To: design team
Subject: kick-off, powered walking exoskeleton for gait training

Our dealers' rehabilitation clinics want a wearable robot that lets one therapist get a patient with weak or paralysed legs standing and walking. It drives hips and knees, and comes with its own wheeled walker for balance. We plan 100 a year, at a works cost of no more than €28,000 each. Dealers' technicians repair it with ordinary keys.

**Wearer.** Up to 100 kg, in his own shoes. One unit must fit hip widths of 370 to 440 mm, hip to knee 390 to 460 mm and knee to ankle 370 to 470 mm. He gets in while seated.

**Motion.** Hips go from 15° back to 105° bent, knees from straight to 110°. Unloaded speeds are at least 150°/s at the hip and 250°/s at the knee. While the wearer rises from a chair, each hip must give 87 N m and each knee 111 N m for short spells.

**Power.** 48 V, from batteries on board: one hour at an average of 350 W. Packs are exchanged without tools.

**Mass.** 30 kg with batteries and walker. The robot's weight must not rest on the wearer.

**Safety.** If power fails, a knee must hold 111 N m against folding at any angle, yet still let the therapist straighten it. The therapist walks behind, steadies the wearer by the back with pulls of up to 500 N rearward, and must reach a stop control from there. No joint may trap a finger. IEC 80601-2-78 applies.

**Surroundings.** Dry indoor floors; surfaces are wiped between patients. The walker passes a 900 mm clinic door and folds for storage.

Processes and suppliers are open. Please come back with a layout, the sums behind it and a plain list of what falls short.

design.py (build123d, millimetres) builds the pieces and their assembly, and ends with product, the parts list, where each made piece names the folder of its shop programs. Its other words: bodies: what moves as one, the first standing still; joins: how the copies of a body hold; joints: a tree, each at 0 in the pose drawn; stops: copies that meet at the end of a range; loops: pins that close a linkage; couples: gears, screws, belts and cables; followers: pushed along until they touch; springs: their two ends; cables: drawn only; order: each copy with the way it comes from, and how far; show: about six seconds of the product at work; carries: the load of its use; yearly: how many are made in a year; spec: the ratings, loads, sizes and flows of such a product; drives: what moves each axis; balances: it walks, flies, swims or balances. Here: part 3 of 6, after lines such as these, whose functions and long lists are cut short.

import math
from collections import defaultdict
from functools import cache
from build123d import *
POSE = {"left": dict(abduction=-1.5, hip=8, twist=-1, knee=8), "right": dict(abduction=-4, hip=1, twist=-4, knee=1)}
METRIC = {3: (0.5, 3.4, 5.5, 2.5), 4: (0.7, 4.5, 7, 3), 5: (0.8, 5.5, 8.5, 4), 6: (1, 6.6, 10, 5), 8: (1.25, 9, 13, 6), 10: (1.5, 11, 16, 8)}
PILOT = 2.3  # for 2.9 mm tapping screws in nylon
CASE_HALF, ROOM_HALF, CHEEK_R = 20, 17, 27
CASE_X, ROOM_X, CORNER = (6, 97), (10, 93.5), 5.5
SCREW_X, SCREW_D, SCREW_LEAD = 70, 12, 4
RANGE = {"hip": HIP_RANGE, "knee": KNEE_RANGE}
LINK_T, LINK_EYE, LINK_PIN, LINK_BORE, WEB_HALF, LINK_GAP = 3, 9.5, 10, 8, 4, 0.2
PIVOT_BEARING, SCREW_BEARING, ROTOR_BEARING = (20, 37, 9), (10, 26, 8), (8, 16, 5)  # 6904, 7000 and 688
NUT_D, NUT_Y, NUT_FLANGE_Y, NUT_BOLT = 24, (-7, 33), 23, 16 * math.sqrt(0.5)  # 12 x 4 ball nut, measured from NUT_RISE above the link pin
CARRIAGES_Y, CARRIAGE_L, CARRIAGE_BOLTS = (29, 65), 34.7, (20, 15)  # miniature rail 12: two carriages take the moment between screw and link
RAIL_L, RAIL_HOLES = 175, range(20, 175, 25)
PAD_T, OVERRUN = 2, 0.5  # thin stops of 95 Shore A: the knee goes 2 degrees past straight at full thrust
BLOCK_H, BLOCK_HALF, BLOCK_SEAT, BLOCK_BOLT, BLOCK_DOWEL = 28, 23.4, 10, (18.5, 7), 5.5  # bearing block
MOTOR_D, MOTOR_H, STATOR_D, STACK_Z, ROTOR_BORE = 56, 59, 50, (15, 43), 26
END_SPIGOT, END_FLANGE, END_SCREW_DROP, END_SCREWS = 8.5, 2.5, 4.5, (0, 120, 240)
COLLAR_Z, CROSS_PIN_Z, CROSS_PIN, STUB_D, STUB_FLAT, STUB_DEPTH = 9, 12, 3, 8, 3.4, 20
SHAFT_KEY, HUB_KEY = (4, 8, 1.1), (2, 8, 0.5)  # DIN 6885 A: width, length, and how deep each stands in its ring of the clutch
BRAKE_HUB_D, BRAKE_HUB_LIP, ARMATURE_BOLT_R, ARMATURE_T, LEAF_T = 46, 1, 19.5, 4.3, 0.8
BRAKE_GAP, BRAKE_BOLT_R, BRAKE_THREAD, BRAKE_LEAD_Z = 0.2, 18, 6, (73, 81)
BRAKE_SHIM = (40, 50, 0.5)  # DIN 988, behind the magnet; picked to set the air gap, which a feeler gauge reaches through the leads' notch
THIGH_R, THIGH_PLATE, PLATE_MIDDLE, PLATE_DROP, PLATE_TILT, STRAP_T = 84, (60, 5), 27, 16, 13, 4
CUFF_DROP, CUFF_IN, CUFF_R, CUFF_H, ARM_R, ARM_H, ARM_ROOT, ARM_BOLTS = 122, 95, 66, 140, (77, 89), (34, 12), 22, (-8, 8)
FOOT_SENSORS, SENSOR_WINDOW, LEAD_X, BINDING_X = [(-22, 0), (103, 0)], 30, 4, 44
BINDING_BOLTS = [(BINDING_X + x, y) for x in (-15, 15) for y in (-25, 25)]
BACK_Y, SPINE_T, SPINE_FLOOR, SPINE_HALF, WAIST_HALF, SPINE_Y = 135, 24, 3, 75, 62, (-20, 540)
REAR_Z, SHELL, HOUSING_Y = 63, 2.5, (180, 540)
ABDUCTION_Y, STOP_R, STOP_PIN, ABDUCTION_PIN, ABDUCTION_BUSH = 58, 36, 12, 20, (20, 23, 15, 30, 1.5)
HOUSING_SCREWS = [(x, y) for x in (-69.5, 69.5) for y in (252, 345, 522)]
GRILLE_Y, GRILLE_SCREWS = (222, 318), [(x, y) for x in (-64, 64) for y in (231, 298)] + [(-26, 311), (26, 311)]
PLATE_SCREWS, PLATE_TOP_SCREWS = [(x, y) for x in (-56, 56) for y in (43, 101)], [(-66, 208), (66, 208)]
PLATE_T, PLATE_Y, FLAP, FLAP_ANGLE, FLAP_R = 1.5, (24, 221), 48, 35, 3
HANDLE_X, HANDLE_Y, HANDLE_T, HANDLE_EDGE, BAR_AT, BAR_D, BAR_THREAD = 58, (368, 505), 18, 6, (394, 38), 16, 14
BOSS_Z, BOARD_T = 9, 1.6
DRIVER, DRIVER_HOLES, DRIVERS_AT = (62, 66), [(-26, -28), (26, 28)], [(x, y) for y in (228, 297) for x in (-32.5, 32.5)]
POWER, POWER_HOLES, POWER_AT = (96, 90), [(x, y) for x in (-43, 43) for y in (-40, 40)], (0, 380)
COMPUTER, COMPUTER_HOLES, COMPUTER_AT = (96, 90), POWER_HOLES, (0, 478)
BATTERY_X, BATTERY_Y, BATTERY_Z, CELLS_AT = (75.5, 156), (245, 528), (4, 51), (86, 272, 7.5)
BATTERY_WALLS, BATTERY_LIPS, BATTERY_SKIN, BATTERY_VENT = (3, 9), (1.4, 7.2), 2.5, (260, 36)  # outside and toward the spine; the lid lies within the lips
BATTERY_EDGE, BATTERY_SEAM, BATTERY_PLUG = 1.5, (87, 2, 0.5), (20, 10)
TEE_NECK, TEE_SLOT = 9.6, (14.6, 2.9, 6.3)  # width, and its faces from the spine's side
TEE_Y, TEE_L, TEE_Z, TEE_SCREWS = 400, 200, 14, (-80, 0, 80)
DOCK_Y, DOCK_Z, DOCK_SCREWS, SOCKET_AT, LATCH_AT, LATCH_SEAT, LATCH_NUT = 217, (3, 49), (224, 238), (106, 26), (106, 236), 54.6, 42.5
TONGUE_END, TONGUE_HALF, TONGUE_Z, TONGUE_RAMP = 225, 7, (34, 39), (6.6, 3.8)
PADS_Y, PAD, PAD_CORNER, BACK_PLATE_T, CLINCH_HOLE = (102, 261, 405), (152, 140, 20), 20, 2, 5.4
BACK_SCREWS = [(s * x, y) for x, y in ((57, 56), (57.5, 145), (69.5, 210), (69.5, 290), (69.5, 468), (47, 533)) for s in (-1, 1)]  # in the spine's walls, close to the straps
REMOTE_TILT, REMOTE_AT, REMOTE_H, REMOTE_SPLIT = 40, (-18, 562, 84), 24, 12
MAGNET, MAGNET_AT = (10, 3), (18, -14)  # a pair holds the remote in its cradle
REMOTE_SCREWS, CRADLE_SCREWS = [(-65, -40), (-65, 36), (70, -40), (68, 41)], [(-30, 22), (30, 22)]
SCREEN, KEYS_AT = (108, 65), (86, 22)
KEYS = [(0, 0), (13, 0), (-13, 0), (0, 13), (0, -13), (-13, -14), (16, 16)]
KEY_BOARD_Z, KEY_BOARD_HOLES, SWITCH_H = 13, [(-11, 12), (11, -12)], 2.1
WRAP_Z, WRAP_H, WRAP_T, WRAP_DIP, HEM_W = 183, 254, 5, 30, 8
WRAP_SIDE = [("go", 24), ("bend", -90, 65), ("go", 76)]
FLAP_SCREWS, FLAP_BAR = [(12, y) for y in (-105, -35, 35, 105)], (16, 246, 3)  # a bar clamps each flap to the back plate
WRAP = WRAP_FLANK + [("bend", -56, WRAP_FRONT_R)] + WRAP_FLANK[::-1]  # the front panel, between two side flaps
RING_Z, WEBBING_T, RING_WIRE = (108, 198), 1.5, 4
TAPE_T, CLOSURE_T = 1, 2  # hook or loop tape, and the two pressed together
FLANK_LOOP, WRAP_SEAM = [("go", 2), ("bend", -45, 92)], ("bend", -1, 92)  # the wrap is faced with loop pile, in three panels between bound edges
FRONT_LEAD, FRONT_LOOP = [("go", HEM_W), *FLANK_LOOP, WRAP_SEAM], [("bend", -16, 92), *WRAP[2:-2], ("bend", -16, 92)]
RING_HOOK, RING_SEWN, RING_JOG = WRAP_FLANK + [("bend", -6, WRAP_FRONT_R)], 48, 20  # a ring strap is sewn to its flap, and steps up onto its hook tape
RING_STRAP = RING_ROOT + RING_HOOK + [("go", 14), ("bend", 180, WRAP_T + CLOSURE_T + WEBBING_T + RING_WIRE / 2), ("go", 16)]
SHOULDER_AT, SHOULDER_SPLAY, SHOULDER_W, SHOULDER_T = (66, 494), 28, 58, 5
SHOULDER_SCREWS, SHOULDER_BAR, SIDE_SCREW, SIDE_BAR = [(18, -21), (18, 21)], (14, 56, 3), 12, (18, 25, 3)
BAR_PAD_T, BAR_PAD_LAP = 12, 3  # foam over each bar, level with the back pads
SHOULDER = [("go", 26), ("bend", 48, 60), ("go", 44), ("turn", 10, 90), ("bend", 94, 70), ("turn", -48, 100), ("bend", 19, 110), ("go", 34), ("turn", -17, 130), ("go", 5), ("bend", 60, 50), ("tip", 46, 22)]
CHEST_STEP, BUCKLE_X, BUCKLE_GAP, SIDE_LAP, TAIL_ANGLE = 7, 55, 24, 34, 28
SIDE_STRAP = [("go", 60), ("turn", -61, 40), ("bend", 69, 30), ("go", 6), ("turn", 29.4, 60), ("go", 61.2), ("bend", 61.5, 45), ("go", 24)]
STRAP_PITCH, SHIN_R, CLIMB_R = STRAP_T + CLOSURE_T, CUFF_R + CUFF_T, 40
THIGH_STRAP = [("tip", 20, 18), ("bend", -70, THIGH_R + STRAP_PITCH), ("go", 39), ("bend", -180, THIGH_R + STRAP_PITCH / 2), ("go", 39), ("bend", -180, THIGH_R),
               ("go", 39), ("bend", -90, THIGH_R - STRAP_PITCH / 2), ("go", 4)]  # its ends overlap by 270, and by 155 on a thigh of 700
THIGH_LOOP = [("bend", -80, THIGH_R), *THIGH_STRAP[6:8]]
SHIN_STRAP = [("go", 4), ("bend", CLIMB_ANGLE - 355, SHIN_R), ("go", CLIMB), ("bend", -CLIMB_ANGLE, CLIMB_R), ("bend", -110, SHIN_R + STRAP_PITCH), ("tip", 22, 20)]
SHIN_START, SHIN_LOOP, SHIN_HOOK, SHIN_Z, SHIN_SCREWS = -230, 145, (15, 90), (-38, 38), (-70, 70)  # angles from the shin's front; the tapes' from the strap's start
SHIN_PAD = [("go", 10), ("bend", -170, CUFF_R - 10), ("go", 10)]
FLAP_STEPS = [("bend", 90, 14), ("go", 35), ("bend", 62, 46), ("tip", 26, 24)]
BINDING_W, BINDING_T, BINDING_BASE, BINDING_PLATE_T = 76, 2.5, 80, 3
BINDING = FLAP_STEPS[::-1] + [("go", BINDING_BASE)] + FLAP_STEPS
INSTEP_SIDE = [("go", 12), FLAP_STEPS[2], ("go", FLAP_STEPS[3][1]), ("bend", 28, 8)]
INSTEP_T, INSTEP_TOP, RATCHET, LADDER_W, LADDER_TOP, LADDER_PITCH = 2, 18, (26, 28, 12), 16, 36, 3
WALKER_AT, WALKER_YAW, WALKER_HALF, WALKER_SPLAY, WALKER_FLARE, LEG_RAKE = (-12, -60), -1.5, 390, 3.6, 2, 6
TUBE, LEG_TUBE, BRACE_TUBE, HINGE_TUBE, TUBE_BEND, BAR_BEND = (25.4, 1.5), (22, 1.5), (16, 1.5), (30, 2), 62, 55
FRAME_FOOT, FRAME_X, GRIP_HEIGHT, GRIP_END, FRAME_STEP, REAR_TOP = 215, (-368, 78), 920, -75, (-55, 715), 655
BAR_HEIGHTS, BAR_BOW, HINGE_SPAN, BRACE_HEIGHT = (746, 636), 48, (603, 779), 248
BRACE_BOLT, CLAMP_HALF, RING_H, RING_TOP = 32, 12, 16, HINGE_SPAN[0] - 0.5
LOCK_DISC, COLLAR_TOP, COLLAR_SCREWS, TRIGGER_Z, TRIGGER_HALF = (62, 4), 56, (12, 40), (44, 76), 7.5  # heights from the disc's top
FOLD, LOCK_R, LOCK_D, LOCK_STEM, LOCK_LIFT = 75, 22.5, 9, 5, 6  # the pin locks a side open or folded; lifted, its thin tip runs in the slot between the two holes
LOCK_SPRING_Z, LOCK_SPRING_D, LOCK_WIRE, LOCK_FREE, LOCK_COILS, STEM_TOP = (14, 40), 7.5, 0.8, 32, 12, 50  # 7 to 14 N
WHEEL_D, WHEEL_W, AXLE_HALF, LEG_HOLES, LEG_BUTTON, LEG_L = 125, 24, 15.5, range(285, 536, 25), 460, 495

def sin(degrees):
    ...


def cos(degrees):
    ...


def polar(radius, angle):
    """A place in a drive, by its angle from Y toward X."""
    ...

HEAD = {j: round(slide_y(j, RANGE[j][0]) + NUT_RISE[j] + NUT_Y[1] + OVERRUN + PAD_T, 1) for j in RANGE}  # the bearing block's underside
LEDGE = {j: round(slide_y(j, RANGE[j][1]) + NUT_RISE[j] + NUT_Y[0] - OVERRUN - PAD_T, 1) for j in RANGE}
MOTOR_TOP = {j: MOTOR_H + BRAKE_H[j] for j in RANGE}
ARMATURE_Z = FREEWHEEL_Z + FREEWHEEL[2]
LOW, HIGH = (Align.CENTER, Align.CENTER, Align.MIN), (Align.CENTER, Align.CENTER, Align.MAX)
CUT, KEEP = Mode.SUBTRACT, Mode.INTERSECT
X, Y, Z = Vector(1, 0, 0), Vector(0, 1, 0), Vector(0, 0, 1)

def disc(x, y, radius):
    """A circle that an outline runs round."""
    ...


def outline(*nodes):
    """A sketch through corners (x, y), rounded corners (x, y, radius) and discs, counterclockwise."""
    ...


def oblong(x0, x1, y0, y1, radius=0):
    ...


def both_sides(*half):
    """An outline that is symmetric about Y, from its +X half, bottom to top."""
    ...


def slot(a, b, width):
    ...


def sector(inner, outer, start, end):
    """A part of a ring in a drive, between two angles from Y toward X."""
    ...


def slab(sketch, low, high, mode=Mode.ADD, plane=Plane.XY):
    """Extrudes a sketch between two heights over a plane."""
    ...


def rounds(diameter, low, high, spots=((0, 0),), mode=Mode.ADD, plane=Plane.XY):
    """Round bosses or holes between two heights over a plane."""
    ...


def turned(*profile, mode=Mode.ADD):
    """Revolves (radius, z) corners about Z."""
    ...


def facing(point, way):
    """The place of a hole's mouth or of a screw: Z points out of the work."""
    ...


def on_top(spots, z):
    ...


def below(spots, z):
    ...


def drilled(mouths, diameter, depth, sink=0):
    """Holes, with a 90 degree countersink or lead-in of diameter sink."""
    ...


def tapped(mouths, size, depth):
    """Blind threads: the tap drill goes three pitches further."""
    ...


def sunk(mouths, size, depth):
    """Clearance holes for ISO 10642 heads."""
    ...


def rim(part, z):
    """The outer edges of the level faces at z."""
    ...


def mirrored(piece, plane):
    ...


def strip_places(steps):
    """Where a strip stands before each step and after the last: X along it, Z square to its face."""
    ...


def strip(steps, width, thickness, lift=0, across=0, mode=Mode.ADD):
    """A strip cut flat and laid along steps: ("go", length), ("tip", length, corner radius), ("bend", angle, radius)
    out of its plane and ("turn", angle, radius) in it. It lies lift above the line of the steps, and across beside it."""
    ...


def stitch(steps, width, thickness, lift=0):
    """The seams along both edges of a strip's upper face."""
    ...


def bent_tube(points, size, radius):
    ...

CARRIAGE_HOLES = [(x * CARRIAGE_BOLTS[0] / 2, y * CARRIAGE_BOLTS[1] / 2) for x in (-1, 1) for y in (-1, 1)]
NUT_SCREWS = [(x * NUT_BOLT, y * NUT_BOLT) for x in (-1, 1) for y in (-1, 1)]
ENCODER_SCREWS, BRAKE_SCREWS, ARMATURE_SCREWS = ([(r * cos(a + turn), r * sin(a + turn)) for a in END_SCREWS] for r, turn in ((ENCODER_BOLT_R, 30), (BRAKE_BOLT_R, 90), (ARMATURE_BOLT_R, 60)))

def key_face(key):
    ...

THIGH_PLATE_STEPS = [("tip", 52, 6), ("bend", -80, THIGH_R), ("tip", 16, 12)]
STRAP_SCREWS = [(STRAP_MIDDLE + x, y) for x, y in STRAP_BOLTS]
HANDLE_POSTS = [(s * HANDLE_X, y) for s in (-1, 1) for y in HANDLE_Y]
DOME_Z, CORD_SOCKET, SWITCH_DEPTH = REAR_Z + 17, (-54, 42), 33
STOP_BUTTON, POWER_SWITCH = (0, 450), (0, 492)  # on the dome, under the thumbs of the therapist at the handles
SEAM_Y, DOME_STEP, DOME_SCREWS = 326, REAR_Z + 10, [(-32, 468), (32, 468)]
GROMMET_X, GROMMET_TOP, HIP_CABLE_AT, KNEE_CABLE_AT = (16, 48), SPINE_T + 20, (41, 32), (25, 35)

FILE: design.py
def housing_body(wall):
    low, high = HOUSING_Y
    with BuildPart() as body:
        slab(oblong(wall - SPINE_HALF, SPINE_HALF - wall, low + wall, high - wall, 8 - wall), SPINE_T - wall, REAR_Z - wall)
        fillet(rim(body, REAR_Z - wall), 5 - wall)
        for half, y0, y1, z0, z1, lean in ((46, 402, 532, REAR_Z - 4, DOME_STEP, 9), (29, 420, 522, REAR_Z + 6, DOME_Z, 7)):  # the radio's dome
            loft([Plane.XY.offset(z - wall) * oblong(inset - half, half - inset, y0 + inset, y1 - inset, 16 - inset) for z, inset in ((z0, wall), (z1, wall + lean))])
    return body.part


def make_backpack_housing():
    with BuildPart() as housing:
        add(housing_body(0))
        add(housing_body(SHELL), mode=CUT)
        for x, y in HOUSING_SCREWS:  # screw wells, open to the side
            edge = math.copysign(SPINE_HALF - 1, x)
            slab(oblong(*sorted((x - math.copysign(7, x), edge)), y - 7, y + 7), SPINE_T, REAR_Z - 2)
            slab(slot((x, y), (2 * x, y), 9), SPINE_T + 4, REAR_Z + 1, CUT)
        rounds(4.5, 0, REAR_Z, HOUSING_SCREWS, CUT)
        slab(oblong(-56, 56, GRILLE_Y[0] + 6, GRILLE_Y[1] - 14, 3), REAR_Z - 5, REAR_Z, CUT)
        rounds(8, REAR_Z - 11, REAR_Z - 1, GRILLE_SCREWS + PLATE_TOP_SCREWS)
        drilled(on_top(GRILLE_SCREWS + PLATE_TOP_SCREWS, REAR_Z), PILOT, 11)
        rounds(8, DOME_STEP - 11, DOME_STEP - 1, DOME_SCREWS)  # the dome is printed in one with the housing
        drilled(on_top(DOME_SCREWS, DOME_STEP), PILOT, 11)
        rounds(12.6, REAR_Z - 5, REAR_Z, HANDLE_POSTS, CUT)
        rounds(8, -HOUSING_Y[1] + 1, -HOUSING_Y[1] + 10, [(x, z + 12) for x, z in CRADLE_SCREWS], plane=Plane.XZ)
        drilled([facing((x, HOUSING_Y[1], z + 12), Y) for x, z in CRADLE_SCREWS], PILOT, 10)
        drilled([facing((CORD_SOCKET[0], HOUSING_Y[1], CORD_SOCKET[1]), Y)], 12.4, 4)
        drilled(on_top([STOP_BUTTON, POWER_SWITCH], DOME_Z), 16.4, 4)
        slab(oblong(-SPINE_HALF, SPINE_HALF, SEAM_Y - 0.6, SEAM_Y + 0.6), REAR_Z - 0.8, REAR_Z, CUT)  # the seam above the grille
        for side in (-1, 1):  # ways for the harnesses below, and for the batteries' leads at the sides
            slab(oblong(*sorted(side * x for x in GROMMET_X), SPINE_T - 8, GROMMET_TOP, 6), -HOUSING_Y[0] - 5, -HOUSING_Y[0] + 1, CUT, Plane.XZ)
            slab(slot((BATTERY_Y[0] - 10, 0), (BATTERY_Y[0] - 10, 30), 8), *sorted((side * (SPINE_HALF - 4), side * SPINE_HALF)), CUT, Plane.YZ)
    return housing.part


def make_harness_grommet():  # the cables are pushed in through its slits
    inner, outer = GROMMET_X
    with BuildPart() as grommet:
        slab(outline((inner, SPINE_T), (outer, SPINE_T), (outer, GROMMET_TOP, 6), (inner, GROMMET_TOP, 6)), -2, 2)
        for (x, y), diameter in ((HIP_CABLE_AT, 7), (KNEE_CABLE_AT, 10)):
            rounds(diameter, -2, 2, [(x, y)], CUT)
            slab(oblong(x - 2, x + 2, SPINE_T, y), -2, 2, CUT)
    return grommet.part


def make_vent_grille():
    with BuildPart() as grille:
        slab(oblong(-70, 70, *GRILLE_Y, 3), 0, PLATE_T)
        slab(Sketch() + [slot((x, GRILLE_Y[0] + 9), (x, GRILLE_Y[1] - 17), 4) for x in [7 * k - 52.5 for k in range(16)]], 0, PLATE_T, CUT)
        rounds(3.2, 0, PLATE_T, GRILLE_SCREWS, CUT)
    return grille.part


FLAP_PLACE = Pos(0, PLATE_Y[0], 0) * Rot(0, 0, -90)
FLAP_BEND = [("bend", -FLAP_ANGLE, FLAP_R)]


def rear_plate_panels():
    half = WAIST_HALF + 2
    return (both_sides((half, PLATE_Y[0]), (half, 160, 30), (74, 190, 20), (74, PLATE_Y[1], 3)),
            outline((0, -half), (10, -half), (FLAP, 18 - half, 10), (FLAP, half - 18, 10), (10, half), (0, half)))


def make_rear_plate():
    plate, flap = rear_plate_panels()
    with BuildPart() as rear:
        slab(plate, 0, PLATE_T)
        revolve(FLAP_PLACE * (Plane.YZ * oblong(-WAIST_HALF - 2, WAIST_HALF + 2, 0, PLATE_T)), Axis((0, PLATE_Y[0], -FLAP_R), X), FLAP_ANGLE)
        slab(flap, 0, PLATE_T, plane=Plane(FLAP_PLACE * strip_places(FLAP_BEND)[-1]))
        rounds(4.5, 0, PLATE_T, PLATE_SCREWS, CUT)
        rounds(3.2, 0, PLATE_T, PLATE_TOP_SCREWS, CUT)
    return rear.part


def handle_side():  # X up the back, Y away from it; its posts are cut off at Y = 0
    low, high = HANDLE_Y
    return outline((low - 10, -10), (low + 10, -10), (low + 10, 30, 12), (high - 45, 26, 60), (high - 10, 12, 8), (high - 10, -10), (high + 10, -10),
                   (high + 10, 25, 24), (high - 40, 45, 80), (low - 10, 51, 32))


def make_handle():
    (low, high), half = HANDLE_Y, HANDLE_T / 2
    with BuildPart() as handle:
        slab(handle_side(), -half, half)
        fillet([e for e in rim(handle, half) + rim(handle, -half) if e.center().Y > -9], HANDLE_EDGE)
        slab(oblong(low - 20, high + 20, -20, 0), -half, half, CUT)
        tapped([facing((x, 0, 0), -Y) for x in HANDLE_Y], 6, 13)
        rounds(5.5, -half, half, [BAR_AT], CUT)
    return handle.part


def make_handle_bar():
    half = HANDLE_X - HANDLE_T / 2
    with BuildPart() as bar:
        rounds(BAR_D, -half, half)
        tapped([Pos(0, 0, half), *below([(0, 0)], -half)], 5, BAR_THREAD)
    return bar.part


def make_battery_rail():  # Z from the spine's side
    with BuildPart() as rail:
        slab(oblong(-TEE_L / 2, TEE_L / 2, -7, 7, 3), 3.2, 6)
        slab(oblong(-TEE_L / 2, TEE_L / 2, -4.5, 4.5, 3), 0, 3.2)
        sunk(on_top([(x, 0) for x in TEE_SCREWS], 6), 4, 6)
    return rail.part


def battery_outline(wall=0, spine_wall=0):
    (x0, x1), (y0, y1), corner = BATTERY_X, BATTERY_Y, CORNER if wall else 2
    return outline((x0 + spine_wall, y0 + wall, corner), (x1 - wall, y0 + wall, 30 - wall), (x1 - wall, y1 - wall, CORNER), (x0 + spine_wall, y1 - wall, corner))


def plug_window():
    return Pos(*SOCKET_AT) * centred([side + 0.2 for side in BATTERY_PLUG], 3.1)


@cache
def make_battery_case_right():  # with its lid it is the cells' fire enclosure, UL 94 V-0
    (y0, y1), (z0, z1), (seam, seam_w, seam_depth), (tee, near, far) = BATTERY_Y, BATTERY_Z, BATTERY_SEAM, TEE_SLOT
    with BuildPart() as case:
        slab(battery_outline(), z0, z1)
        fillet(rim(case, z1), BATTERY_EDGE)
        slab(battery_outline(*BATTERY_WALLS), z0, z1 - BATTERY_SKIN, CUT)
        slab(battery_outline(*BATTERY_LIPS), z0, z0 + BATTERY_SKIN, CUT)
        slab(oblong(seam - seam_w / 2, seam + seam_w / 2, y0, y1), z1 - seam_depth, z1, CUT)
        slab(oblong(SPINE_HALF, SPINE_HALF + far, TEE_Z - TEE_NECK / 2, TEE_Z + TEE_NECK / 2), -y1, -y0, CUT, Plane.XZ)  # T-slot for the rail
        slab(oblong(SPINE_HALF + near, SPINE_HALF + far, TEE_Z - tee / 2, TEE_Z + tee / 2), -y1, -y0, CUT, Plane.XZ)
        slab(plug_window(), -y0 - BATTERY_WALLS[0], -y0, CUT, Plane.XZ)
        drilled([facing((BATTERY_X[0], *BATTERY_VENT), -X)], 5, BATTERY_WALLS[1])
        slab(Pos(LATCH_AT[0], 0) * both_sides((TONGUE_HALF, TONGUE_END), (TONGUE_HALF, y0, CORNER), (TONGUE_HALF + 6, y0), (TONGUE_HALF + 6, y0 + 1)), *TONGUE_Z)
        ramp = outline((TONGUE_END, TONGUE_Z[1] - TONGUE_RAMP[1]), (TONGUE_END + TONGUE_RAMP[0], TONGUE_Z[1]), (TONGUE_END, TONGUE_Z[1]))  # of 30 degrees: it lifts the latch's pin
        slab(ramp, LATCH_AT[0] - TONGUE_HALF, LATCH_AT[0] + TONGUE_HALF, CUT, Plane.YZ)
        rounds(5, *TONGUE_Z, [LATCH_AT], CUT)
    return case.part


def make_battery_case_left():
    return mirrored(make_battery_case_right(), Plane.YZ)


def make_battery_lid():  # cemented into its rebate all round
    with BuildPart() as lid:
        slab(battery_outline(*[lip + 0.15 for lip in BATTERY_LIPS]), -BATTERY_SKIN / 2, BATTERY_SKIN / 2)
    return lid.part


@cache
def make_battery_dock_right():
    top = BATTERY_Y[0]
    with BuildPart() as dock:
        slab(outline((SPINE_HALF, DOCK_Y), (122, DOCK_Y, 12), (122, top), (SPINE_HALF, top)), *DOCK_Z)
        slab(oblong(SOCKET_AT[0] - 10.1, SOCKET_AT[0] + 10.1, SOCKET_AT[1] - 5.1, SOCKET_AT[1] + 5.1), -top, -top + 14, CUT, Plane.XZ)
        mouth = both_sides((TONGUE_HALF + 0.4, TONGUE_END - 1), (TONGUE_HALF + 0.4, top - CORNER), (TONGUE_HALF + 0.4 + CORNER, top))
        slab(Pos(LATCH_AT[0], 0) * mouth, TONGUE_Z[0] - 0.4, TONGUE_Z[1] + 0.4, CUT)
        slab(oblong(top - 14, top - 6, 22, 34), SPINE_HALF, SOCKET_AT[0] - 9, CUT, Plane.YZ)  # way for the leads
        rounds(16, DOCK_Z[1], LATCH_SEAT, [LATCH_AT])
        rounds(8.4, 39, LATCH_SEAT, [LATCH_AT], CUT)
        slab(oblong(LATCH_AT[0] - 7.8, 130, LATCH_AT[1] - 6.7, LATCH_AT[1] + 6.7), LATCH_NUT - 0.4, LATCH_NUT + 4, CUT)  # the latch's nut slides in
        rounds(4.5, SPINE_HALF, 130, [(y, TEE_Z) for y in DOCK_SCREWS], CUT, Plane.YZ)
        rounds(8.6, SPINE_HALF + 4, 130, [(y, TEE_Z) for y in DOCK_SCREWS], CUT, Plane.YZ)
    return dock.part


def make_battery_dock_left():
    return mirrored(make_battery_dock_right(), Plane.YZ)


def bare_board(sketch, holes, hole=3.2):
    with BuildPart() as board:
        slab(sketch, 0, BOARD_T)
        rounds(hole, 0, BOARD_T, holes, CUT)
    return board.part


def centred(size, radius=0):
    return oblong(-size[0] / 2, size[0] / 2, -size[1] / 2, size[1] / 2, radius)


def make_driver_board():
    return bare_board(centred(DRIVER), DRIVER_HOLES)


def make_power_board():
    return bare_board(centred(POWER), POWER_HOLES)


def make_computer_board():
    return bare_board(centred(COMPUTER), COMPUTER_HOLES)


# ======== The remote: about the screen's middle, Z from its back to its face
KEY_BOARD = [(-21, -44), (-8, -44), (21, -9), (21, 22), (-11, 22), (-15, 14), (-21, 12)]


def make_key_board():
    return bare_board(outline(*KEY_BOARD), KEY_BOARD_HOLES)


def remote_outline(wall):
    w = wall
    return outline((w - 73, w - 48, 12 - w), (84 - 0.6 * w, w - 48, 14 - w), (113 - w, 6 + 0.25 * w, 20 - w), (113 - w, 51 - w, 12 - w),
                   (62 + 0.3 * w, 51 - w, 14 - w), (52 + 0.3 * w, 44 - w, 8 + w), (w - 73, 44 - w, 12 - w))


def make_remote_back():
    with BuildPart() as back:
        slab(remote_outline(0), 0, REMOTE_SPLIT)
        fillet(rim(back, 0), 4)
        slab(remote_outline(SHELL), SHELL, REMOTE_SPLIT, CUT)
        rounds(10, 1, REMOTE_SPLIT, REMOTE_SCREWS)
        rounds(6.4, 0, REMOTE_SPLIT - 2.5, REMOTE_SCREWS, CUT)
        rounds(3.2, 0, REMOTE_SPLIT, REMOTE_SCREWS, CUT)
        drilled([facing((-73, 0, 7), -X)], 5.5, 4)  # the cord
        drilled([facing((-REMOTE_AT[0], -48, 7), -Y)], 6.6, 4, 8.6)  # for the cradle's peg
        rounds(MAGNET[0] + 4, 1, MAGNET[1] + 1.5, [MAGNET_AT])
        drilled(below([MAGNET_AT], 0), MAGNET[0] + 0.2, MAGNET[1])
    return back.part


def key_outline(k, grow=0):
    """The hexagon in the middle, or one of the four arrow keys with their flat sides toward it."""
    (x, y), r = KEYS[k], 5 + grow
    shape = outline((0.5 - r, -r, 1.5 + grow), disc(0, 0, r), (0.5 - r, r, 1.5 + grow)) if k else outline(*[(*polar(r / cos(30), -a), 1.5 + grow) for a in range(0, 360, 60)])
    return Pos(x, y) * Rot(0, 0, math.degrees(math.atan2(y, x))) * shape

def make_remote_front():
    keys = lambda spots: [(KEYS_AT[0] + x, KEYS_AT[1] + y) for x, y in spots]
    with BuildPart() as front:
        slab(remote_outline(0), REMOTE_SPLIT, REMOTE_H)
        fillet(rim(front, REMOTE_H), 4)
        slab(remote_outline(SHELL), 0, REMOTE_H - SHELL, CUT)
        loft([Plane.XY.offset(z) * centred((SCREEN[0] + grow, SCREEN[1] + grow)) for z, grow in ((REMOTE_H - SHELL + 1, 0), (REMOTE_H, 4))], mode=CUT)
        slab(centred(SCREEN), 0, REMOTE_H, CUT)
        rounds(7, REMOTE_SPLIT, REMOTE_H - 1, REMOTE_SCREWS)
        drilled(below(REMOTE_SCREWS, REMOTE_SPLIT), PILOT, 9)
        rounds(6, KEY_BOARD_Z + BOARD_T, REMOTE_H - 1, keys(KEY_BOARD_HOLES))
        drilled(below(keys(KEY_BOARD_HOLES), KEY_BOARD_Z + BOARD_T), PILOT, 8.4)
        rounds(10.6, REMOTE_H - SHELL, REMOTE_H, keys(KEYS[5:]), CUT)
        for k in range(5):
            slab(Pos(*KEYS_AT) * key_outline(k, 0.3), REMOTE_H - SHELL, REMOTE_H, CUT)
    return front.part


MAT_LEG = REMOTE_H - SHELL - KEY_BOARD_Z - BOARD_T


def make_key_mat():  # Z from the inside of the remote's face
    with BuildPart() as mat:
        slab(outline((-20, -21, 4), (7, -21, 4), (22, -4, 4), (23, 23, 6), (-7, 21, 4), (-20, 7, 4)), -1, 0)
        with Locations(*KEYS[5:]):
            Cone(5, 4.8, 5, align=LOW)
        for k in range(5):
            extrude(key_outline(k), amount=5, dir=Z, taper=2)
        fillet(rim(mat, 5), 1)
        rounds(3, SWITCH_H + 0.3 - MAT_LEG, 0, KEYS)  # pips over the switches
        rounds(9.5, -MAT_LEG, 0, KEY_BOARD_HOLES)  # sleeves that stand on the board
        rounds(6.6, -MAT_LEG, 0, KEY_BOARD_HOLES, CUT)
    return mat.part


REMOTE_PLACE = Pos(*REMOTE_AT) * Rot(-REMOTE_TILT, 0, 0)


def make_remote_cradle():  # the remote leans in its pocket, on a peg; in the axes of the back
    top, middle, seat_plane = HOUSING_Y[1], -REMOTE_AT[0], Plane(REMOTE_PLACE)
    behind = lambda y: tuple(seat_plane.from_local_coords((0, y, -2)))[1:]
    with BuildPart() as cradle:
        slab(oblong(-38, 38, 26, 58, 4), -top - 3, -top, plane=Plane.XZ)
        slab(outline((top + 1, 36), behind(8), behind(-22), (top + 1, 58)), -20, 20, plane=Plane.YZ)
        slab(oblong(middle - 22, middle + 22, -52, -35, 3), -4.3, REMOTE_H + 3.3, plane=seat_plane)
        slab(oblong(middle - 22, middle + 22, -50, 12, 6), -4.3, 0, plane=seat_plane)
        slab(oblong(-80, 120, -48, 60), 0, REMOTE_H + 0.5, CUT, seat_plane)
        with Locations(REMOTE_PLACE * facing((middle, -48, 7), Y)):  # its point centres the remote
            Cone(3.3, 0.8, 8, align=LOW)
        drilled([REMOTE_PLACE * Pos(*MAGNET_AT)], MAGNET[0] + 0.2, MAGNET[1] + 0.2)
        drilled([facing((x, top + 3, z + 12), Y) for x, z in CRADLE_SCREWS], 3.2, 3)
    return cradle.part


# ======== Soft goods
def make_back_plate():  # Z forward from the spine's face; clinch nuts behind it anchor the harness
    with BuildPart() as plate:
        slab(both_sides((110, 8, 25), (122, 60, 30), (128, 372, 40), (106, 470, 60), (106, 560, 20), (28, 560, 8), (28, 544, 5)), 0, BACK_PLATE_T)
        for y in PADS_Y:  # windows behind the pads
            slab(Pos(0, y) * centred((98, 122), 12), 0, BACK_PLATE_T, CUT)
        rounds(4.5, 0, BACK_PLATE_T, BACK_SCREWS, CUT)
        rounds(12, 0, BACK_PLATE_T, HANDLE_POSTS, CUT)
        rounds(CLINCH_HOLE, 0, BACK_PLATE_T, sum(harness_screws().values(), []), CUT)
    return plate.part


def harness_screws():
    """Where flaps, shoulder straps and side straps are held on the back plate."""
    side_end = shoulder_start(1) * strip_places(SHOULDER)[-1] * Pos(-SIDE_LAP, 0, 0) * strip_places(SIDE_STRAP)[-2]
    on_plate = lambda place: (round(place.position.X, 2), round(place.position.Z, 2))
    half = {"flap": [(FLAP_ROOT + x, WRAP_Z + y) for x, y in FLAP_SCREWS], "shoulder": [on_plate(shoulder_start(1) * Pos(*spot)) for spot in SHOULDER_SCREWS], "side": [on_plate(side_end * Pos(SIDE_SCREW, 0))]}
    return {name: [(s * x, y) for s in (1, -1) for x, y in spots] for name, spots in half.items()}


def clamp_bar(size, screws):  # its screws lie flush and point away from the wearer
    with BuildPart() as bar:
        slab(centred(size, 4), 0, size[2])
        sunk(on_top([(0, y) for _, y in screws], size[2]), 4, size[2])
    return bar.part


def bar_pad(size):
    return block_of([side + 2 * BAR_PAD_LAP for side in size], 0, BAR_PAD_T, 6)


def make_flap_pad():
    return bar_pad(FLAP_BAR)


def make_shoulder_pad():
    return bar_pad(SHOULDER_BAR)


def make_side_pad():
    return bar_pad(SIDE_BAR)


def make_side_bar():
    return clamp_bar(SIDE_BAR, [(SIDE_SCREW, 0)])


def make_flap_bar():
    return clamp_bar(FLAP_BAR, FLAP_SCREWS)


def make_shoulder_bar():
    return clamp_bar(SHOULDER_BAR, SHOULDER_SCREWS)


def make_back_pad():
    with BuildPart() as pad:
        slab(centred(PAD, PAD_CORNER), 0, PAD[2])
    return pad.part


def make_pad_cover():
    with BuildPart() as cover:
        slab(centred((PAD[0] + 2, PAD[1] + 2), PAD_CORNER + 1), 0, PAD[2] + 1)
        fillet(rim(cover, PAD[2] + 1), 1)
        add(make_back_pad(), mode=CUT)
    return cover.part


def wrap_hem():
    """The wrap seen from the front: its lower edge dips over the belly."""
    low = -WRAP_H / 2
    return both_sides((0, low - WRAP_DIP, 200), (105, low, 200), (200, low), (200, WRAP_H / 2))


WRAP_MIDDLE, FLAP_ROOT = strip_places(WRAP)[-1].position.Z / 2, -strip_places(WRAP_SIDE + WRAP + WRAP_SIDE[::-1])[-1].position.X / 2


def make_torso_wrap():
    with BuildPart() as wrap:
        strip(WRAP, WRAP_H + 3 * WRAP_DIP, WRAP_T)
        slab(Pos(WRAP_MIDDLE, 0) * wrap_hem(), -400, 50, KEEP, Plane.ZY)
    return wrap.part


def make_hem_binding():  # along the wrap's lower edge
    with BuildPart() as binding:
        strip(WRAP, WRAP_H + 3 * WRAP_DIP, 1, WRAP_T)
        slab(Pos(WRAP_MIDDLE, 0) * wrap_hem(), -400, 50, KEEP, Plane.ZY)
        slab(Pos(WRAP_MIDDLE, HEM_W) * wrap_hem(), -400, 50, CUT, Plane.ZY)
    return binding.part


BACK = Plane(origin=(0, BACK_Y, 0), x_dir=-X, z_dir=Y).location


def other_hand(steps):
    return [(kind, -size if kind == "turn" else size, *radius) for kind, size, *radius in steps]


def shoulder_start(side):
    return Plane(origin=(side * SHOULDER_AT[0], BACK_Y - BACK_PLATE_T, SHOULDER_AT[1]), x_dir=(side * sin(SHOULDER_SPLAY), 0, cos(SHOULDER_SPLAY)), z_dir=-Y).location


def chest_strap():
    """Its start on the left shoulder strap, and its steps across to the right one; the buckle spans the middle step."""
    pad = Plane(shoulder_start(1) * strip_places(SHOULDER)[CHEST_STEP] * Pos(SHOULDER[CHEST_STEP][1] / 2, 0, 0))
    way = (pad.z_dir * pad.z_dir.X - X).normalized()
    start = Plane(origin=pad.origin + way * 13, x_dir=way, z_dir=pad.z_dir).location
    end = [("go", 22), ("bend", way.get_angle(-X), 20)]
    half = (start * strip_places(end)[-1]).position.X
    return start, end + [("go", half - BUCKLE_X - BUCKLE_GAP / 2), ("go", BUCKLE_GAP), ("go", half + BUCKLE_X - BUCKLE_GAP / 2)] + end[::-1]


STRIPS = {  # steps, width, thickness, lift
    "ring_strap": (RING_STRAP, 38, WEBBING_T, WRAP_T + CLOSURE_T),
    "flank_loop_panel": (FLANK_LOOP, WRAP_H - 2 * HEM_W, TAPE_T, WRAP_T),
    "edge_binding": (FRONT_LEAD[:1], WRAP_H - 2 * HEM_W, 1, WRAP_T),
    "wrap_flap": (WRAP_SIDE, WRAP_H, WRAP_T, 0),
    "wrap_binding": (WRAP, HEM_W, 1, WRAP_T),
    "shoulder_strap_left": (SHOULDER, SHOULDER_W, SHOULDER_T, 0),
    "shoulder_strap_right": (other_hand(SHOULDER), SHOULDER_W, SHOULDER_T, 0),
    "strap_rail_left": (SHOULDER[3:-1] + [("go", 8)], 9, 3, -3),
    "strap_rail_right": (other_hand(SHOULDER[3:-1]) + [("go", 8)], 9, 3, -3),
    "side_strap_left": (SIDE_STRAP, 25, WEBBING_T, -WEBBING_T),
    "side_strap_right": (other_hand(SIDE_STRAP), 25, WEBBING_T, -WEBBING_T),
    "chest_tab": (chest_strap()[1][:3], 20, WEBBING_T, -WEBBING_T),
    "chest_strap": (chest_strap()[1][4:], 20, WEBBING_T, -WEBBING_T),
    "strap_tail": ([("tip", 125, 3)], 20, WEBBING_T, 0),
    "thigh_strap": (THIGH_STRAP, 50, STRAP_T, -STRAP_T),
    "shin_strap": (SHIN_STRAP, 60, STRAP_T, 0),
    "shin_pad": (SHIN_PAD, CUFF_H + 6, 10, 0),
    "instep_strap": (INSTEP_SIDE + [("go", INSTEP_TOP)], 24, INSTEP_T, -INSTEP_T),
}


STRIP_HOLES = {"wrap_flap": (0, FLAP_SCREWS)} | {f"{name}_strap_{side}": holes for side in POSE for name, holes in (("shoulder", (0, SHOULDER_SCREWS)), ("side", (len(SIDE_STRAP) - 1, [(SIDE_SCREW, 0)])))}  # step, places on it


def soft_strip(name):
    with BuildPart() as piece:
        strip(*STRIPS[name])
        if name in STRIP_HOLES:
            step, spots = STRIP_HOLES[name]
            rounds(4.5, -6, 6, spots, CUT, Plane(strip_places(STRIPS[name][0])[step]))
    return piece.part


def make_strap_tail():
    return soft_strip("strap_tail")


def make_ring_strap():
    return soft_strip("ring_strap")


def make_wrap_flap():
    return soft_strip("wrap_flap")


def make_wrap_binding():
    return soft_strip("wrap_binding")


def make_shoulder_strap_left():
    return soft_strip("shoulder_strap_left")


def make_shoulder_strap_right():
    return soft_strip("shoulder_strap_right")


def make_strap_rail_left():
    return soft_strip("strap_rail_left")


def make_strap_rail_right():
    return soft_strip("strap_rail_right")


def make_side_strap_left():
    return soft_strip("side_strap_left")


def make_side_strap_right():
    return soft_strip("side_strap_right")


def make_chest_tab():
    return soft_strip("chest_tab")


def make_chest_strap():
    return soft_strip("chest_strap")


STRAP_START, STRAP_SEAT = THIGH_PLATE_STEPS[0][1] - THIGH_STRAP[4][1], strip_places(THIGH_STRAP)[4]  # its middle lies along the thigh plate
THIGH_STRAP_HOLES = [(x - STRAP_START, y) for x, y in STRAP_SCREWS]


def make_thigh_strap():
    with BuildPart() as strap:
        strip(*STRIPS["thigh_strap"])
        stitch(*STRIPS["thigh_strap"])
        rounds(4.5, -STRAP_T, 0, THIGH_STRAP_HOLES, CUT, Plane(STRAP_SEAT))
    return strap.part


def along_shin(angle):
    """The steps of a shin strap up to an angle from its start."""
    return [SHIN_STRAP[0], ("bend", -angle, SHIN_R)]


SHIN_HOLES = [strip_places(along_shin(angle - SHIN_START))[-1] * Pos(0, 0, STRAP_T) for angle in SHIN_SCREWS]


def make_shin_strap():
    with BuildPart() as strap:
        strip(*STRIPS["shin_strap"])
        stitch(*STRIPS["shin_strap"])
        drilled([place * Pos(0, 0, 0.5) for place in SHIN_HOLES], 5.8, STRAP_T + 1)
    return strap.part


def tape(steps, width, lift):
    with BuildPart() as piece:
        strip(steps, width, TAPE_T, lift)
    return piece.part


def make_thigh_hook_tape():
    return tape(THIGH_STRAP[1:2], 38, -STRAP_T - TAPE_T)


def make_thigh_loop_tape():
    return tape(THIGH_LOOP, 38, 0)


def make_shin_hook_tape():
    return tape([("bend", -SHIN_HOOK[1], SHIN_R)], 50, STRAP_T + TAPE_T)


def make_shin_loop_tape():
    return tape([("bend", -SHIN_LOOP, SHIN_R)], 50, STRAP_T)


def make_ring_hook_tape():
    return tape(RING_HOOK, 38, WRAP_T + TAPE_T)


def make_flank_loop_panel():
    return soft_strip("flank_loop_panel")


def make_edge_binding():
    return soft_strip("edge_binding")


def make_front_loop_panel():
    front = Plane(strip_places(FRONT_LEAD)[-1].inverse() * Plane.ZY.location)
    with BuildPart() as panel:
        strip(FRONT_LOOP, WRAP_H + 2 * WRAP_DIP, TAPE_T, WRAP_T, -WRAP_DIP - HEM_W)
        slab(Pos(WRAP_MIDDLE, HEM_W) * wrap_hem(), -400, 50, KEEP, front)
    return panel.part


def make_shin_pad():
    return soft_strip("shin_pad")


def make_instep_strap():
    return soft_strip("instep_strap")


BINDING_FLOOR = strip_places(BINDING)[len(FLAP_STEPS)] * Pos(BINDING_BASE / 2, 0, 0)
BINDING_HOLES = [(y, x - BINDING_X) for x, y in BINDING_BOLTS]


def make_foot_binding():
    with BuildPart() as binding:
        strip(BINDING, BINDING_W, BINDING_T)
        rounds(5, 0, BINDING_T, BINDING_HOLES, CUT, Plane(BINDING_FLOOR))
    return binding.part


# ======== The walker
SIDE_VIEW = Plane(origin=(0, 0, 0), x_dir=Y, z_dir=X).location
RAKE = sin(LEG_RAKE) / cos(LEG_RAKE)
SIDE_FRAME = [(FRAME_X[0], FRAME_FOOT), (FRAME_X[0] + RAKE * (GRIP_HEIGHT - FRAME_FOOT), GRIP_HEIGHT), (GRIP_END, GRIP_HEIGHT), FRAME_STEP,
              (FRAME_X[1] - RAKE * (REAR_TOP - FRAME_FOOT), REAR_TOP), (FRAME_X[1], FRAME_FOOT)]
WALKER_SIDE = {s: Pos(s * WALKER_HALF, 0, 0) * Rot(0, 0, -s * WALKER_FLARE) * Rot(0, -s * WALKER_SPLAY, 0) * SIDE_VIEW for s in (1, -1)}


def on_leg(leg, height):
    """A place on the front or rear leg of a side frame: Z up the leg, X square to the frame."""
    foot, top = map(Vector, SIDE_FRAME[:2] if leg == "front" else SIDE_FRAME[:-3:-1])
    up = (top - foot).normalized()
    return Plane(origin=foot + up * (height - foot.Y), x_dir=Z, z_dir=up).location


def bar_points(lower):
    """The centre line of a cross bar, from the right front leg to the left one."""
    ends = [(WALKER_SIDE[s] * on_leg("front", BAR_HEIGHTS[lower])).position for s in (-1, 1)]
    bow = [end + Vector(-s * BAR_BOW, -BAR_BOW, 0) for s, end in zip((-1, 1), ends)]
    return [ends[0], *bow * lower, ends[1]]


def trimmed(points, by):
    return [points[0] + (points[1] - points[0]).normalized() * by, *points[1:-1], points[-1] + (points[-2] - points[-1]).normalized() * by]


POST_ENDS = [Vector(0, p.Y, p.Z) for p in (bar_points(0)[0], bar_points(1)[1])]
POST_L = (POST_ENDS[0] - POST_ENDS[1]).length
BRACE_ENDS = [on_leg(leg, BRACE_HEIGHT).position for leg in ("front", "rear")]
BRACE_SEAT, COPE = 16, 9
BRACE_SPAN = (BRACE_ENDS[1] - BRACE_ENDS[0]).length
BRACE_L = round(BRACE_SPAN) - 2 * BRACE_SEAT - 1
LEG_FOOT, AXLE_HEIGHT = {"front": 48, "rear": 9}, 63.4
DISC_TOP, FOLD_OVER = HINGE_SPAN[1] + LOCK_DISC[1], math.degrees((LOCK_D - LOCK_STEM) / 2 / LOCK_R)


def straight_tube(size, low, high):
    rounds(size[0], low, high)
    rounds(size[0] - 2 * size[1], low, high, mode=CUT)


def make_walker_side():
    with BuildPart() as side:
        add(bent_tube([Vector(p) for p in SIDE_FRAME], TUBE, TUBE_BEND))
        drilled([on_leg(leg, h) * facing((0, 20, 0), Y) for leg in LEG_FOOT for h in LEG_HOLES], 8.5, 40)
        drilled([on_leg("front", h) * facing((0, -20, 0), -Y) for h in (RING_TOP - RING_H / 2, *[DISC_TOP + z for z in COLLAR_SCREWS])], PILOT, 12)
    return side.part


def walker_leg(leg):
    with BuildPart() as tube:
        straight_tube(LEG_TUBE, LEG_FOOT[leg], LEG_L)
        drilled([facing((0, 20, LEG_BUTTON), Y)], 8.5, 40)
        if leg == "front":
            drilled([facing((20, 0, AXLE_HEIGHT), X)], 8.5, 40)
    return tube.part


def make_walker_front_leg():
    return walker_leg("front")


def make_walker_rear_leg():
    return walker_leg("rear")


def make_walker_sleeve():
    with BuildPart() as sleeve:
        straight_tube(HINGE_TUBE, *HINGE_SPAN)
    return sleeve.part


def bar_notches(lower):
    return [WALKER_SIDE[s] * on_leg("front", BAR_HEIGHTS[lower] + 20) for s in (-1, 1)]


def cross_bar(lower):  # its ends are notched to the sleeves
    points = trimmed(bar_points(lower), COPE)
    with BuildPart() as bar:
        if lower:
            add(bent_tube(points, LEG_TUBE, BAR_BEND))
        else:
            for diameter, mode in ((LEG_TUBE[0], Mode.ADD), (LEG_TUBE[0] - 2 * LEG_TUBE[1], CUT)):
                rounds(diameter, points[0].X, points[1].X, [(points[0].Y, points[0].Z)], mode, Plane.YZ)
        drilled(bar_notches(lower), HINGE_TUBE[0], 40)
    return bar.part


def make_walker_top_bar():
    return cross_bar(0)


def make_walker_lower_bar():
    return cross_bar(1)


def make_walker_post():
    with BuildPart() as post:
        straight_tube(BRACE_TUBE, 7, POST_L - 7)
        drilled([facing((20, 0, z), X) for z in (0, POST_L)], LEG_TUBE[0], 40)
    return post.part


def make_walker_brace():
    with BuildPart() as brace:
        straight_tube(BRACE_TUBE, -BRACE_L / 2, BRACE_L / 2)
        drilled([facing((20, 0, s * (BRACE_SPAN / 2 - BRACE_BOLT)), X) for s in (-1, 1)], 4.2, 40)
    return brace.part


@cache
def make_brace_clamp_a():  # half of the tee that joins the brace to a leg
    leg = Plane(Rot(0, 0, -LEG_RAKE) * Plane.ZX.location)
    with BuildPart() as tee:
        slab(oblong(-19, 19, -19, 19, 14), -26, 26, plane=leg)
        fillet([e for f in tee.faces().filter_by(leg) for e in f.edges()], 3)
        slab(oblong(-CLAMP_HALF, CLAMP_HALF, -CLAMP_HALF, CLAMP_HALF, 7), 0, 48, plane=Plane.YZ)
        rounds(TUBE[0], -30, 30, mode=CUT, plane=leg)
        rounds(BRACE_TUBE[0], BRACE_SEAT, 50, mode=CUT, plane=Plane.YZ)
        rounds(4.5, 0, 20, [(BRACE_BOLT, 0)], CUT)
        split(bisect_by=Plane.XY.offset(0.4))
    return tee.part


def make_brace_clamp_b():
    return mirrored(make_brace_clamp_a(), Plane.XY)


def make_walker_ring():  # under each sleeve: it keeps a folded side in its hinge
    with BuildPart() as keeper:
        turned((TUBE[0] / 2 + 0.15, -RING_H), (15, -RING_H), (17, 2 - RING_H), (17, 0), (TUBE[0] / 2 + 0.15, 0))
        drilled([facing((17, 0, -RING_H / 2), X)], 3.2, 6)
        drilled([facing((17, 0, -RING_H / 2), X)], 6.2, 1)
    return keeper.part


LOCK_HOLES = [polar(LOCK_R, -angle) for angle in (0, FOLD)]


def make_walker_lock_disc():  # welded on each sleeve; it is turned over for the other side
    with BuildPart() as plate:
        straight_tube((LOCK_DISC[0], (LOCK_DISC[0] - HINGE_TUBE[0]) / 2 + HINGE_TUBE[1]), -LOCK_DISC[1] / 2, LOCK_DISC[1] / 2)
        rounds(LOCK_D, -LOCK_DISC[1], LOCK_DISC[1], LOCK_HOLES, CUT)
        slab(sector(LOCK_R - LOCK_STEM / 2 - 0.3, LOCK_R + LOCK_STEM / 2 + 0.3, -FOLD, 0), -LOCK_DISC[1], LOCK_DISC[1], CUT)
    return plate.part


COLLAR_MOUTHS = [facing((0, -16, z), -Y) for z in COLLAR_SCREWS]


def make_walker_collar():  # the ribbed collar on each side frame; the barrel behind it guides the lock pin
    bore, pin, (low, high) = TUBE[0] / 2 + 0.15, [(0, LOCK_R)], LOCK_SPRING_Z
    with BuildPart() as collar:
        ribs = [corner for z in range(8, 43, 7) for corner in ((17, z), (19, z + 1), (19, z + 4), (17, z + 5))]
        turned((bore, 0), (17, 0), *ribs, (17, COLLAR_TOP), (bore, COLLAR_TOP))
        slab(outline((-12, 10), (12, 10), disc(0, LOCK_R, TRIGGER_HALF)), 0, TRIGGER_Z[0])
        rounds(2 * bore, 0, COLLAR_TOP, mode=CUT)
        rounds(LOCK_D, 0, low + LOCK_LIFT, pin, CUT)
        rounds(LOCK_SPRING_D + 0.4, 0, high, pin, CUT)
        rounds(LOCK_STEM + 0.3, 0, TRIGGER_Z[0], pin, CUT)
        drilled(COLLAR_MOUTHS, 3.2, 5)
        drilled([mouth * Pos(0, 0, 4) for mouth in COLLAR_MOUTHS], 6.4, 4)
    return collar.part


LOCK_BODY = LOCK_D / 2 - 0.1
LOCK_PIN = [(0, -10.5), (LOCK_STEM / 2 - 0.5, -10.5), (LOCK_STEM / 2, -10), (LOCK_STEM / 2, -4.8), (LOCK_BODY - 0.8, -4.8), (LOCK_BODY, -LOCK_DISC[1]),
            (LOCK_BODY, LOCK_SPRING_Z[0]), (LOCK_STEM / 2, LOCK_SPRING_Z[0]), (LOCK_STEM / 2, STEM_TOP), (0, STEM_TOP)]


def make_walker_lock_pin():
    with BuildPart() as pin:
        turned(*LOCK_PIN)
        tapped([Pos(0, 0, STEM_TOP)], 3, 7)
    return pin.part


def make_trigger_spring():
    return ring(LOCK_SPRING_D - 2 * LOCK_WIRE, LOCK_SPRING_D, 0, LOCK_SPRING_Z[1] - LOCK_SPRING_Z[0])


def make_walker_trigger():  # a finger lifts it from the grip
    (low, high), pin = TRIGGER_Z, [(0, LOCK_R)]
    with BuildPart() as trigger:
        slab(outline((17.4, low), (LOCK_R + TRIGGER_HALF, low), (33, high - 8, 10), (48, high - 5, 2), (48, high, 2), (17.4, high, 2)), -TRIGGER_HALF, TRIGGER_HALF, plane=Plane.YZ)
        rounds(LOCK_STEM + 0.2, low, STEM_TOP, pin, CUT)
        rounds(3.4, low, high, pin, CUT)
        rounds(6.6, STEM_TOP + 3, high, pin, CUT)
    return trigger.part


# ======== Bought parts
SCREW_KINDS = {"Cap screw": "ISO4762", "Button screw": "ISO7380", "Sunk screw": "ISO10642", "Set screw": "ISO4026"}


def fastener(name):
    """A screw or dowel by its name, such as Cap screw M4x12."""
    kind, _, size = name.rpartition(" ")
    d, length = map(float, size.lstrip("M").split("x"))
    r = d / 2
    shank = [(0, -length), (0.8 * r, -length), (r, 0.2 * r - length)]
    with BuildPart() as screw:
        if kind == "Dowel":
            turned((0, 0), (0.8 * r, 0), (r, 0.2 * r), (r, length - 0.2 * r), (0.8 * r, length), (0, length))
        elif kind == "Tapping screw":
            turned((0, -length), (0.3, -length), (r, 2.3 - length), (r, 0), (2.75, 0), (2.75, 1.4), (1.8, 2.4), (0, 2.4))
            slab(oblong(-1.5, 1.5, -0.35, 0.35) + oblong(-0.35, 0.35, -1.5, 1.5), 1.1, 3, CUT)
        else:
            head, dome, key = METRIC[d][2] / 2, (0.95 if d < 6 else 0.875) * d, METRIC[d][3]
            crown, key = {"Cap screw": ([(r, 0), (head, 0), (head, 0.9 * d), (0.9 * head, d)], key), "Sunk screw": ([(r, -0.62 * d), (1.12 * d, 0)], 0.8 * key),
                          "Button screw": ([(r, 0), (dome, 0), (dome, 0.1 * d), (0.72 * d, 0.4 * d), (0.42 * d, 0.55 * d)], 0.8 * key),
                          "Set screw": ([(r, 0)], r)}[kind]
            top = crown[-1][1]
            turned(*shank, *crown, (0, top))
            slab(hexagon(key), top - 0.42 * d, top, CUT)
    return screw.part


def hard_pin(diameter, length):
    r = diameter / 2
    with BuildPart() as pin:
        turned((0, 0), (r - 0.3, 0), (r, 0.3), (r, length - 0.3), (r - 0.3, length), (0, length))
    return pin.part


def hexagon(flats):
    return outline(*[(flats / 2 / cos(30) * cos(a), flats / 2 / cos(30) * sin(a)) for a in range(0, 360, 60)])


def ring(bore, outside, low, high):
    with BuildPart() as part:
        straight_tube((outside, (outside - bore) / 2), low, high)
    return part.part


def nut(thread, flats, height, collar=0):
    with BuildPart() as part:
        slab(hexagon(flats), 0, height)
        if collar:
            rounds(flats - 0.8, height, height + collar)
        rounds(thread, 0, height + collar, mode=CUT)
    return part.part


def inner_ring(size):
    return ring(size[0], size[0] + 0.3 * (size[1] - size[0]), 0, size[2])


def outer_ring(size):  # with its balls and seals; 0.012 tight in its seat
    bore, outside, width = size
    with BuildPart() as part:
        straight_tube((outside + 0.012, 0.13 * (outside - bore)), 0, width)
        straight_tube((outside - 1, 0.35 * (outside - bore) - 0.8), 0.5, width - 0.5)
    return part.part


def make_flanged_bush():
    bore, outside, length, flange, thick = ABDUCTION_BUSH
    with BuildPart() as bush:
        turned((bore / 2, thick - length), (outside / 2 + 0.02, thick - length), (outside / 2 + 0.02, 0), (flange / 2, 0), (flange / 2, thick), (bore / 2, thick))
    return bush.part


THREAD_L = {j: math.floor(HEAD[j] + BLOCK_SEAT - LEDGE[j] - 0.25 - PAD_T * (j == "hip")) for j in RANGE}
JOURNAL = (2 * SCREW_BEARING[2], 24, 46)  # where the bearings, the lock nut's thread and the drive end end


def ball_screw(joint):
    with BuildPart() as screw:
        turned((0, -THREAD_L[joint]), (SCREW_D / 2, -THREAD_L[joint]), (SCREW_D / 2, 0), (5.005, 0), (5.005, JOURNAL[0]), (5, JOURNAL[0]), (5, JOURNAL[1]), (STUB_D / 2, JOURNAL[1]), (STUB_D / 2, JOURNAL[2] - 0.5), (3.5, JOURNAL[2]), (0, JOURNAL[2]))
        drilled([facing((STUB_D / 2, 0, BLOCK_H - BLOCK_SEAT + CROSS_PIN_Z), X)], CROSS_PIN, STUB_D)
    return screw.part


def ball_nut():  # Z along the screw
    with BuildPart() as part:
        rounds(40, NUT_FLANGE_Y, NUT_Y[1])
        slab(oblong(-20, 20, -15, 15), NUT_FLANGE_Y, NUT_Y[1], KEEP)
        rounds(NUT_D - 0.02, NUT_Y[0], NUT_FLANGE_Y)
        rounds(SCREW_D + 0.4, *NUT_Y, mode=CUT)
        rounds(4.5, NUT_FLANGE_Y, NUT_Y[1], NUT_SCREWS, CUT)
    return part.part


def make_guide_rail():
    with BuildPart() as rail:
        slab(oblong(-6, 6, 0, RAIL_L), 0, 8)
        rounds(4, 0, 8, [(0, y) for y in RAIL_HOLES], CUT)
    return rail.part


CARRIAGE_H = ROOM_HALF - WEB_HALF


def make_guide_carriage():
    with BuildPart() as carriage:
        slab(centred((27, CARRIAGE_L), 1), 3, CARRIAGE_H)
        slab(centred((12.06, CARRIAGE_L)), 0, 8.03, CUT)
        drilled(on_top(CARRIAGE_HOLES, CARRIAGE_H), 3, 3.5)
    return carriage.part


PLUG_AT = (-MOTOR_D / 2 - 4.5, 0, 38)


def make_stator():  # with its windings, Hall board and plug
    low, high = STACK_Z
    with BuildPart() as stator:
        turned((18.5, low - 4), (23.2, low - 4), (23.2, low), (STATOR_D / 2, low), (STATOR_D / 2, high), (23.2, high), (23.2, high + 6.5), (18.5, high + 6.5), (18.5, high), (17.5, high), (17.5, low), (18.5, low))
        slab(oblong(PLUG_AT[0], -22, -4, 4), high + 1.5, high + 6.5)
        slab(oblong(PLUG_AT[0] - 4, PLUG_AT[0] + 4, -6, 6, 1), PLUG_AT[2], high + 11)
    return stator.part


def stub_bore(low, high):
    with BuildPart() as bore:
        rounds(STUB_D, low, high)
        slab(oblong(STUB_FLAT + 0.02, 6, -5, 5), low, high, CUT)
    return bore.part


BRAKE_BACK = MOTOR_TOP["knee"] - END_SPIGOT - BRAKE_SHIM[2]


def make_brake_body():  # magnet and coil; the motor housing's bore centres it
    with BuildPart() as body:
        straight_tube((STATOR_D, 16), ARMATURE_Z + ARMATURE_T + BRAKE_GAP, BRAKE_BACK)
        drilled(on_top(BRAKE_SCREWS, BRAKE_BACK), 3, BRAKE_THREAD)
        slab(oblong(-35, -24, -4, 4, 1), *BRAKE_LEAD_Z)
    return body.part


def make_brake_shim():
    return ring(*BRAKE_SHIM[:2], 0, BRAKE_SHIM[2])

def make_brake_disc():  # the armature; the screws bear on its leaf spring
    with BuildPart() as part:
        straight_tube((48, 10), 0, ARMATURE_T)
        rounds(3.1, 0, LEAF_T, ARMATURE_SCREWS, CUT)
        rounds(6.5, LEAF_T, ARMATURE_T, ARMATURE_SCREWS, CUT)
    return part.part


def parallel_key(key):
    with BuildPart() as part:
        slab(key_face(key), 0, key[0])
    return part.part


def make_shaft_key():
    return parallel_key(SHAFT_KEY)
